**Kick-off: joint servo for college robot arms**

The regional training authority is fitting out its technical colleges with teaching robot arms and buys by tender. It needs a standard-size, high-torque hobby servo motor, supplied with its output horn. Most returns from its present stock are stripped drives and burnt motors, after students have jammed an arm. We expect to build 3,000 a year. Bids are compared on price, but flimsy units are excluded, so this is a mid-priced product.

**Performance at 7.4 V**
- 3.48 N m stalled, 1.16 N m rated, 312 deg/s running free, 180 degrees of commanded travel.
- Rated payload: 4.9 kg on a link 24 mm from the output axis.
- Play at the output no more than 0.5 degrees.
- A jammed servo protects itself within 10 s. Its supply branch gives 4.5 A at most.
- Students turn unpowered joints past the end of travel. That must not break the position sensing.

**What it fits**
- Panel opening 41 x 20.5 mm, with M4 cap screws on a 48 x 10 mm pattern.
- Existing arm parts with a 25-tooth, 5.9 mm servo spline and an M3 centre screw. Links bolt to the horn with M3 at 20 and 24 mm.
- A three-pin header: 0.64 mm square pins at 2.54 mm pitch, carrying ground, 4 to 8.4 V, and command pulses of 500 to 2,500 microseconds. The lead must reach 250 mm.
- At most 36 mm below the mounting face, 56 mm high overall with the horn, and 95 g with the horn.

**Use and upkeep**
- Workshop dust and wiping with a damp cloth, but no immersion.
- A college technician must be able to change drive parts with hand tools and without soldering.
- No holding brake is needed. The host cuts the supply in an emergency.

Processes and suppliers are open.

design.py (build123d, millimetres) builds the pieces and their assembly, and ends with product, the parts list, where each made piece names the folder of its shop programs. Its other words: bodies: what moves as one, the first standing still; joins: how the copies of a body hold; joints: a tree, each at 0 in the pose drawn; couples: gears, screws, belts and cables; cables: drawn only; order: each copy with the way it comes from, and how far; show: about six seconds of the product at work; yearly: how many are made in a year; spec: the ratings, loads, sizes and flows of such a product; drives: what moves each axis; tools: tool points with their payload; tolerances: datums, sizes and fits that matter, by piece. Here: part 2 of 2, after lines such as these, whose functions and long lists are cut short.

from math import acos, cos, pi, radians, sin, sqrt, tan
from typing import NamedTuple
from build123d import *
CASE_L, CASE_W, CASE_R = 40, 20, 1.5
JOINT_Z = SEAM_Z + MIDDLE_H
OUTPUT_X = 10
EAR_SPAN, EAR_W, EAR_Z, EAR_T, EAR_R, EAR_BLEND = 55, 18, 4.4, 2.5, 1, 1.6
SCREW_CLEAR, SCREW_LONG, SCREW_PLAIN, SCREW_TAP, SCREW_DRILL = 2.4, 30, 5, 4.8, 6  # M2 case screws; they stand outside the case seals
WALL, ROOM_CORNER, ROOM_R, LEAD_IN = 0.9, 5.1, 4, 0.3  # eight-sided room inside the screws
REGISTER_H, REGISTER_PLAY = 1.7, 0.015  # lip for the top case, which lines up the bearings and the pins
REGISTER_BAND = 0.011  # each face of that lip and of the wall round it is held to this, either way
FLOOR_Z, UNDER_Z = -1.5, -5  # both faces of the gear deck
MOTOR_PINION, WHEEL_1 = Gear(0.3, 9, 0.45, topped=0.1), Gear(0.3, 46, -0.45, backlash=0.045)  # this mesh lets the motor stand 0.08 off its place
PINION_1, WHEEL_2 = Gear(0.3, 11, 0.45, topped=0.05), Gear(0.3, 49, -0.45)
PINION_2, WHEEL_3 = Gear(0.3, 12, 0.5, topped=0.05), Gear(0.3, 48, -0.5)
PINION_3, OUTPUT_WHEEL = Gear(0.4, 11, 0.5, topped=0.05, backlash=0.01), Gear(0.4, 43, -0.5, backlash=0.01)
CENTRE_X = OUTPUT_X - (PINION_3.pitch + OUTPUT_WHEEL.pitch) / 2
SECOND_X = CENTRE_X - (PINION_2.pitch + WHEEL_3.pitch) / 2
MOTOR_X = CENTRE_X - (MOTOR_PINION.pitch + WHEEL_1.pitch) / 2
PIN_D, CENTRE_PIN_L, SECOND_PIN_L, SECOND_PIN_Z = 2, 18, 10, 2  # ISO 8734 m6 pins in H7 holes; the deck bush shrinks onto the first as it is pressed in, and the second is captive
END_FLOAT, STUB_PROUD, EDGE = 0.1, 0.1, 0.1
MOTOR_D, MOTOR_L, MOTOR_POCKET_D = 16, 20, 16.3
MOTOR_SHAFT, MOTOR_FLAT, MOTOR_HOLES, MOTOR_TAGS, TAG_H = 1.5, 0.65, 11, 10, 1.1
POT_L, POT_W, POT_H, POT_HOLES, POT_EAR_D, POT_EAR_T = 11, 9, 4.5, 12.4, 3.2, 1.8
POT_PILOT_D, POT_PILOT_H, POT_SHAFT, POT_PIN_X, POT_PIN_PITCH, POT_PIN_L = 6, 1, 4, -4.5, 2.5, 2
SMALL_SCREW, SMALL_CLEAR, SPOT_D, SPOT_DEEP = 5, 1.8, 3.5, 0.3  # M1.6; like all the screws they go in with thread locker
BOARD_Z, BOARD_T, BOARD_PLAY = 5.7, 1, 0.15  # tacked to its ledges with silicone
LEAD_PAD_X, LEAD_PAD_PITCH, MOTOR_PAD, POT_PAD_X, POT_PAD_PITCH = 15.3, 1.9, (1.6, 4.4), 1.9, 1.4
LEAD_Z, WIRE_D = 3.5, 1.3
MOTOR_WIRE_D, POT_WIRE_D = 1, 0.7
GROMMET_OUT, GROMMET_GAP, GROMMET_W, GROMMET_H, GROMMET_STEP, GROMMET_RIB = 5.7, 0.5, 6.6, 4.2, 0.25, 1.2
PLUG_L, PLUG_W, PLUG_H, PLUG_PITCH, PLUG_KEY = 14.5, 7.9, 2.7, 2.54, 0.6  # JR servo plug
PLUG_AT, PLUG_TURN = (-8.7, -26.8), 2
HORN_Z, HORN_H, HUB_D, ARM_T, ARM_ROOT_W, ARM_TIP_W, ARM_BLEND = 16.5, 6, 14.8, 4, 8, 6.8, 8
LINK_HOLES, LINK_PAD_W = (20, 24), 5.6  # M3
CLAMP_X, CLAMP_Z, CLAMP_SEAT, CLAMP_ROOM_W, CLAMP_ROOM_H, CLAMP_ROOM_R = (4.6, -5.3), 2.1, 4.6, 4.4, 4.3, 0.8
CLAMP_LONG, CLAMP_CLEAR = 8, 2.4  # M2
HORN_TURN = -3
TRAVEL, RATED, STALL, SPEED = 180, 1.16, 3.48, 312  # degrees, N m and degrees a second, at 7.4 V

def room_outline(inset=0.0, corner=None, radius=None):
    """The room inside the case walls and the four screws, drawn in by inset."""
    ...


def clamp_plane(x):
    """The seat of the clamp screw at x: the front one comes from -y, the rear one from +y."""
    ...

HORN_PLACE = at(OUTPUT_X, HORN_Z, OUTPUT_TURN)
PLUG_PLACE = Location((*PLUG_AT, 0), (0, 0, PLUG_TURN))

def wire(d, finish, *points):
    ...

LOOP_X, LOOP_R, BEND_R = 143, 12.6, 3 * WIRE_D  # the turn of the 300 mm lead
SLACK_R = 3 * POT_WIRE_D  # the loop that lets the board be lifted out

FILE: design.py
def lead_wire(k, finish):
    """One core of the ribbon, from its pad through the grommet to its contact; k counts across."""
    y, floor, loop = k * WIRE_D, WIRE_D / 2, LOOP_R + k * WIRE_D
    rise = acos(1 - (BOARD_Z - LEAD_Z) / BEND_R)
    back = (-cos(radians(PLUG_TURN)), -sin(radians(PLUG_TURN)), 0)
    plug = lambda x, pitch: tuple((PLUG_PLACE * Pos(x, -k * pitch, PLUG_H / 2)).position)
    return wire(
        WIRE_D, finish,
        ((LEAD_PAD_X, k * LEAD_PAD_PITCH, BOARD_Z), (cos(rise), 0, -sin(rise))),
        ((LEAD_PAD_X + BEND_R * sin(rise), y, LEAD_Z), (1, 0, 0)),
        ((CASE_L / 2 + GROMMET_OUT, y, LEAD_Z), (1, 0, 0)),
        ((50, y, 6.3), (1, 0, 0)),
        ((75, y, 4.4), (1, 0, -0.12)),
        ((LOOP_X, y, floor), (1, 0, 0)),
        ((LOOP_X + loop, -LOOP_R, floor), (0, -1, 0)),
        ((LOOP_X, -LOOP_R - loop, floor), (-1, 0, 0)),
        ((50, -LOOP_R - loop, PLUG_H / 2), (-1, -0.035, 0)),
        (plug(PLUG_L + 12, WIRE_D), back),
        (plug(PLUG_L, PLUG_PITCH), back),
        (plug(PLUG_L - 3, PLUG_PITCH), back),
    )


def motor_wire(side, finish):
    x, y = MOTOR_PAD
    z = JOINT_Z + UNDER_Z - MOTOR_L - TAG_H / 2 - EDGE
    return wire(
        MOTOR_WIRE_D, finish,
        ((x, side * y, BOARD_Z), (0, 0, -1)),
        ((x - BOARD_Z + z, side * y, z), (-1, 0, 0)),
        ((MOTOR_X + 0.15, side * MOTOR_TAGS / 2, z), (-1, 0, 0)),
    )


def sensor_wire(k, finish):
    x, z = OUTPUT_X + POT_PIN_X, JOINT_Z + UNDER_Z - POT_H - POT_PIN_L
    return wire(
        POT_WIRE_D, finish,
        ((POT_PAD_X, k * POT_PAD_PITCH, BOARD_Z + BOARD_T), (0, 0, 1)),
        ((POT_PAD_X, k * POT_PAD_PITCH, z - 4 * SLACK_R), (0, 0, 1)),
        ((POT_PAD_X + SLACK_R, k * POT_PAD_PITCH, z - 3 * SLACK_R), (1, 0, 0)),
        ((x + SLACK_R, k * POT_PIN_PITCH, z - 3 * SLACK_R), (1, 0, 0)),
        ((x + 2 * SLACK_R, k * POT_PIN_PITCH, z - 2 * SLACK_R), (0, 0, 1)),
        ((x + SLACK_R, k * POT_PIN_PITCH, z - SLACK_R), (-1, 0, 0)),
        ((x, k * POT_PIN_PITCH, z), (0, 0, 1)),
    )


def thread(d, pitch, start, end, male=False):
    return {"male": male, "d": d, "pitch": pitch, "from": list(start), "to": list(end)}


def hinge(name, x, **more):
    return {"name": name, "type": "hinge", "on": "case", "moves": name, "at": [x, 0, JOINT_Z], "axis": [0, 0, 1], **more}


def mesh(follows, drive, pinion, wheel, between):
    return {"follows": follows, "drive": drive, "ratio": -wheel.teeth / pinion.teeth, "between": between}


def register_faces(inset):
    """The eight flats of the upper lip, or of the wall round it."""
    middles = [flat.center() for flat in room_outline(inset).edges().filter_by(GeomType.LINE)]
    return {"features": [{"at": [round(p.X, 3), round(p.Y, 3), REGISTER_H - 2 * LEAD_IN], "place": REGISTER_BAND} for p in middles]}


def put(names, way=(0, 0, 1), travel=30):
    return {"put": names.split(", "), "from": list(way), "travel": travel}


def copies(name, count):
    return ", ".join(f"{name}-{k + 1}" for k in range(count))


BELOW = (0, 0, -1)
ALUMINIUM, ALLOY_STEEL, CASE_STEEL = "aluminium 6061-T6", "alloy steel 42CrMo4", "case-hardening steel 16MnCr5"
MOTOR = "brushed DC motor 16 x 20, iron core, 7.4 V, 20500 rpm, 13 mN m and 4.3 A stalled"
SENSOR = "servo potentiometer 5 kohm linear, endless rotation, split blade"
BEARING = "ball bearing 686 open (L-1360) 6 x 13 x 3.5"
PLUG = "JR servo plug, 3-way 2.54 mm, 5 A peak"

product = {
    "name": "Digital servo 35 kg cm, standard size, with clamping horn",
    "yearly": 3000,
    "pieces": {
        "Top case": {"folder": "top_case", "material": ALUMINIUM, "finish": "#b0122c anodised aluminium"},
        "Middle case": {"folder": "middle_case", "material": ALUMINIUM, "finish": "#1b1d27 anodised aluminium"},
        "Bottom cover": {"folder": "bottom_cover", "material": ALUMINIUM, "finish": "#b0122c anodised aluminium"},
        "Horn": {"folder": "horn", "material": ALUMINIUM, "finish": "#c80f42 anodised aluminium"},
        "Output gear": {"folder": "output_gear", "material": CASE_STEEL, "finish": "steel"},
        **{f"Wheel {k}": {"folder": f"wheel_{k}", "material": steel, "finish": "steel"} for k, steel in enumerate((ALLOY_STEEL, CASE_STEEL, CASE_STEEL), 1)},
        **{f"Pinion {k}": {"folder": f"pinion_{k}", "material": CASE_STEEL, "finish": "steel"} for k in (1, 2, 3)},
        "Motor pinion": {"folder": "motor_pinion", "material": CASE_STEEL, "finish": "steel"},
        "Deck bush": {"folder": "deck_bush", "material": ALLOY_STEEL, "finish": "steel"},
        "Pin bush": {"folder": "pin_bush", "material": "brass C360", "finish": "brass"},
        "Control board": {"folder": "control_board", "material": "FR4", "finish": "green plastic"},
        "Board pad": {"folder": "board_pad", "material": "foam", "finish": "dark grey foam"},
        "Grommet": {"folder": "grommet", "material": "rubber NBR", "finish": "black rubber"},
        "Inspection seal": {"folder": "inspection_seal", "material": "PET", "finish": "white plastic"},
        "Motor": {"bought": MOTOR, "material": "steel", "finish": "zinc steel", "grams": 10,
                  "threads": [thread(1.6, 0.35, (0, side * MOTOR_HOLES / 2, 0), (0, side * MOTOR_HOLES / 2, -2.4)) for side in (1, -1)]},
        "Motor rotor": {"bought": MOTOR, "material": "steel", "finish": "copper", "grams": 5},
        "Potentiometer": {"bought": SENSOR, "material": "PBT-GF30", "finish": "black plastic", "grams": 0.8},
        "Potentiometer shaft": {"bought": SENSOR, "material": "acetal (POM)", "finish": "white plastic", "grams": 0.3},
        "Bearing inner ring": {"bought": BEARING, "material": "bearing steel 100Cr6", "finish": "steel", "grams": 0.4},
        "Bearing outer ring": {"bought": BEARING, "material": "bearing steel 100Cr6", "finish": "steel", "grams": 1.3},
        "Centre pin": {"bought": f"hardened dowel pin ISO 8734 {PIN_D} x {CENTRE_PIN_L}", "material": "bearing steel 100Cr6", "finish": "steel", "grams": 0.44},
        "Second pin": {"bought": f"hardened dowel pin ISO 8734 {PIN_D} x {SECOND_PIN_L}", "material": "bearing steel 100Cr6", "finish": "steel", "grams": 0.25},
        "Thrust shim": {"bought": "shim washer 2.1 x 3.5 x 0.2", "material": "spring steel", "finish": "steel", "grams": 0.01},
        "Case seal": {"bought": "O-ring 30 x 0.6 NBR", "material": "rubber NBR", "finish": "black rubber", "grams": 0.03},
        "Shaft seal": {"bought": "ORING 6x1", "material": "rubber NBR"},
        "Case screw": {"bought": f"cross-recess pan head screw JIS B1111 M2x{SCREW_LONG}, thread {SCREW_LONG - SCREW_PLAIN} long", "material": "steel", "finish": "blackened steel", "grams": 0.7,
                       "threads": [thread(2, 0.4, (0, 0, -SCREW_PLAIN), (0, 0, -SCREW_LONG), male=True)]},
        "Horn screw": {"bought": "cross-recess pan head screw JIS B1111 M3x6", "material": "steel", "finish": "nickel", "grams": 0.6,
                       "threads": [thread(3, 0.5, (0, 0, 0), (0, 0, -6), male=True)]},
        "Motor screw": {"bought": f"ISO7045 M1.6x{SMALL_SCREW}"},
        "Sensor screw": {"bought": f"ISO7045 M1.6x{SMALL_SCREW}"},
        "Clamp screw": {"bought": f"ISO4762 M2x{CLAMP_LONG}", "finish": "blackened steel"},
        "Plug housing": {"bought": PLUG, "material": "PA6", "finish": "black plastic", "grams": 0.2},
        "Plug contact": {"bought": PLUG, "material": "phosphor bronze", "finish": "gold", "grams": 0.07},
    },
    "bodies": {
        "case": ["Middle case-1"],
        "output": ["Output gear-1", "Bearing outer ring-1", "Bearing inner ring-2", "Potentiometer shaft-1", "Horn-1", "Horn screw-1", "Clamp screw-1", "Clamp screw-2"],
        **{f"gear {k}": [f"Pinion {k}-1", f"Wheel {k}-1"] for k in (3, 2, 1)},
        "rotor": ["Motor rotor-1", "Motor pinion-1"],
    },
    "joins": [
        *[[f"Pinion {k}-1", f"Wheel {k}-1", "press"] for k in (1, 2, 3)],
        ["Motor pinion-1", "Motor rotor-1", "glue"],
        ["Deck bush-1", "Middle case-1", "press"],
        ["Centre pin-1", "Deck bush-1", "press"],
        ["Pin bush-1", "Top case-1", "press"],
        ["Pin bush-2", "Top case-1", "press"],
        ["Bearing outer ring-1", "Output gear-1", "press"],
        ["Bearing outer ring-2", "Top case-1", "press"],
        ["Horn-1", "Output gear-1", "clamp"],
        ["Control board-1", "Middle case-1", "glue"],
        ["Board pad-1", "Bottom cover-1", "glue"],
        ["Inspection seal-1", "Bottom cover-1", "glue"],
        ["Inspection seal-1", "Middle case-1", "glue"],
    ],
    "joints": [
        hinge("output", OUTPUT_X, range=[-TRAVEL / 2 - HORN_TURN, TRAVEL / 2 - HORN_TURN]),
        hinge("gear 3", CENTRE_X),
        hinge("gear 2", SECOND_X),
        hinge("gear 1", CENTRE_X),
        hinge("rotor", MOTOR_X),
    ],
    "couples": [
        mesh("gear 3", "output", PINION_3, OUTPUT_WHEEL, ["Pinion 3-1", "Output gear-1"]),
        mesh("gear 2", "gear 3", PINION_2, WHEEL_3, ["Pinion 2-1", "Wheel 3-1"]),
        mesh("gear 1", "gear 2", PINION_1, WHEEL_2, ["Pinion 1-1", "Wheel 2-1"]),
        mesh("rotor", "gear 1", MOTOR_PINION, WHEEL_1, ["Motor pinion-1", "Wheel 1-1"]),
    ],
    "tolerances": {"Top case": register_faces(0), "Middle case": register_faces(REGISTER_PLAY)},
    "drives": [{"joint": "output", "by": ["Motor-1", "Motor rotor-1"], "rated": RATED, "peak": STALL, "speed": SPEED, "brake": False}],
    "tools": [{"on": "Horn-1", "at": list((HORN_PLACE * Pos(LINK_HOLES[-1], 0, HORN_H)).position), "payload_kg": 4.9}],  # the rated 48 N on a link in the outer hole
    # Rails: V+ is 4 to 8.4 V from the host, 7.4 V nominal, 0.32 A running free and 4.3 A stalled, on the red (+) and brown (-) 22 AWG cores to J1.
    #   3.3 V, 10 mA, comes from regulator U2 and feeds controller U1 and the potentiometer.
    # Motor: H-bridge Q1 to Q4, by the red and black 24 AWG wires from J2, with C8 across them. U1 reads its current on shunt R13,
    #   holds it to 4.3 A on any supply, and cuts it after 8 s of stall or when thermistor R9 reads 70 C.
    #   Watchdog timer U3 switches Q1 to Q4 off by itself, 0.1 s after the last pulse from the main loop of U1.
    # Potentiometer: three 28 AWG wires to J3; its wiper goes through a low-pass to an analogue input of U1, which R11 holds low in the track's gap.
    # Command: pulses of 500 to 2500 us on the orange core, to a timer input of U1, which R12 holds low without a host.
    # As in all such servos, the inner wires are soldered: those of the motor last, to its tags, once the board is in.
    # There is no brake, fan or stop button: the host stops the servo by cutting V+.
    "cables": [
        lead_wire(-1, "#5a3028 plastic"), lead_wire(0, "#e0200f plastic"), lead_wire(1, "#ffa80a plastic"),
        motor_wire(1, "red plastic"), motor_wire(-1, "black plastic"),
        sensor_wire(-1, "black plastic"), sensor_wire(0, "white plastic"), sensor_wire(1, "red plastic"),
    ],
    "order": [
        put("Middle case-1"),
        {"group": "centre pin", "steps": [put("Deck bush-1"), put("Centre pin-1")]},
        put("@centre pin"),
        put("Second pin-1"),
        put("Case seal-1"),
        put("Case seal-2", BELOW),
        {"group": "motor", "steps": [put("Motor-1, Motor rotor-1"), put("Motor pinion-1")]},
        put("@motor", BELOW),
        put(copies("Motor screw", 2)),
        put("Potentiometer-1, Potentiometer shaft-1", BELOW, 35),
        put(copies("Sensor screw", 2), BELOW),
        put("Thrust shim-1"),
        {"group": "gear 1", "steps": [put("Wheel 1-1"), put("Pinion 1-1")]},
        put("@gear 1"),
        {"group": "gear 2", "steps": [put("Wheel 2-1"), put("Pinion 2-1")]},
        put("@gear 2"),
        {"group": "output gear", "steps": [put("Output gear-1"), put("Bearing inner ring-1, Bearing outer ring-1", BELOW)]},
        put("@output gear"),
        put("Thrust shim-2"),
        {"group": "gear 3", "steps": [put("Wheel 3-1"), put("Pinion 3-1", BELOW)]},
        put("@gear 3"),
        {"group": "top", "steps": [put("Top case-1"), put(copies("Pin bush", 2), BELOW), put("Shaft seal-1", BELOW), put("Bearing inner ring-2, Bearing outer ring-2", BELOW)]},
        put("@top"),  # its seal holds it while the servo is turned over onto its ears
        put("Control board-1", BELOW),
        put("Grommet-1", BELOW),  # it is threaded on the lead before that is soldered, and hangs there until the cover shuts
        {"group": "cover", "steps": [put("Bottom cover-1"), put("Board pad-1")]},
        put("@cover", BELOW),
        put(copies("Case screw", 4), BELOW, 35),
        put("Inspection seal-1", (-1, 0, 0), 10),
        put("Horn-1"),
        put("Horn screw-1"),
        *[put(f"Clamp screw-{k + 1}", Plane(HORN_PLACE * clamp_plane(x).location).z_dir, 15) for k, x in enumerate(CLAMP_X)],
        put("Plug housing-1, " + copies("Plug contact", 3)),  # the plug comes crimped on the lead
    ],
    "show": [
        {"move": {"output": TRAVEL / 2 - HORN_TURN}, "seconds": 1.2},
        {"move": {"output": -TRAVEL / 2 - HORN_TURN}, "seconds": 1.8},
        {"move": {"output": 45}, "seconds": 1.2},
        {"move": {"output": -30}, "seconds": 0.9},
        {"move": {"output": 0}, "seconds": 0.9},
    ],
    "spec": {
        "grams": 90,
        "size": [EAR_SPAN, None, None],
        "volts": 7.4,
        "loads": [{"joint": "output", "newton_metres": STALL}],
    },
}
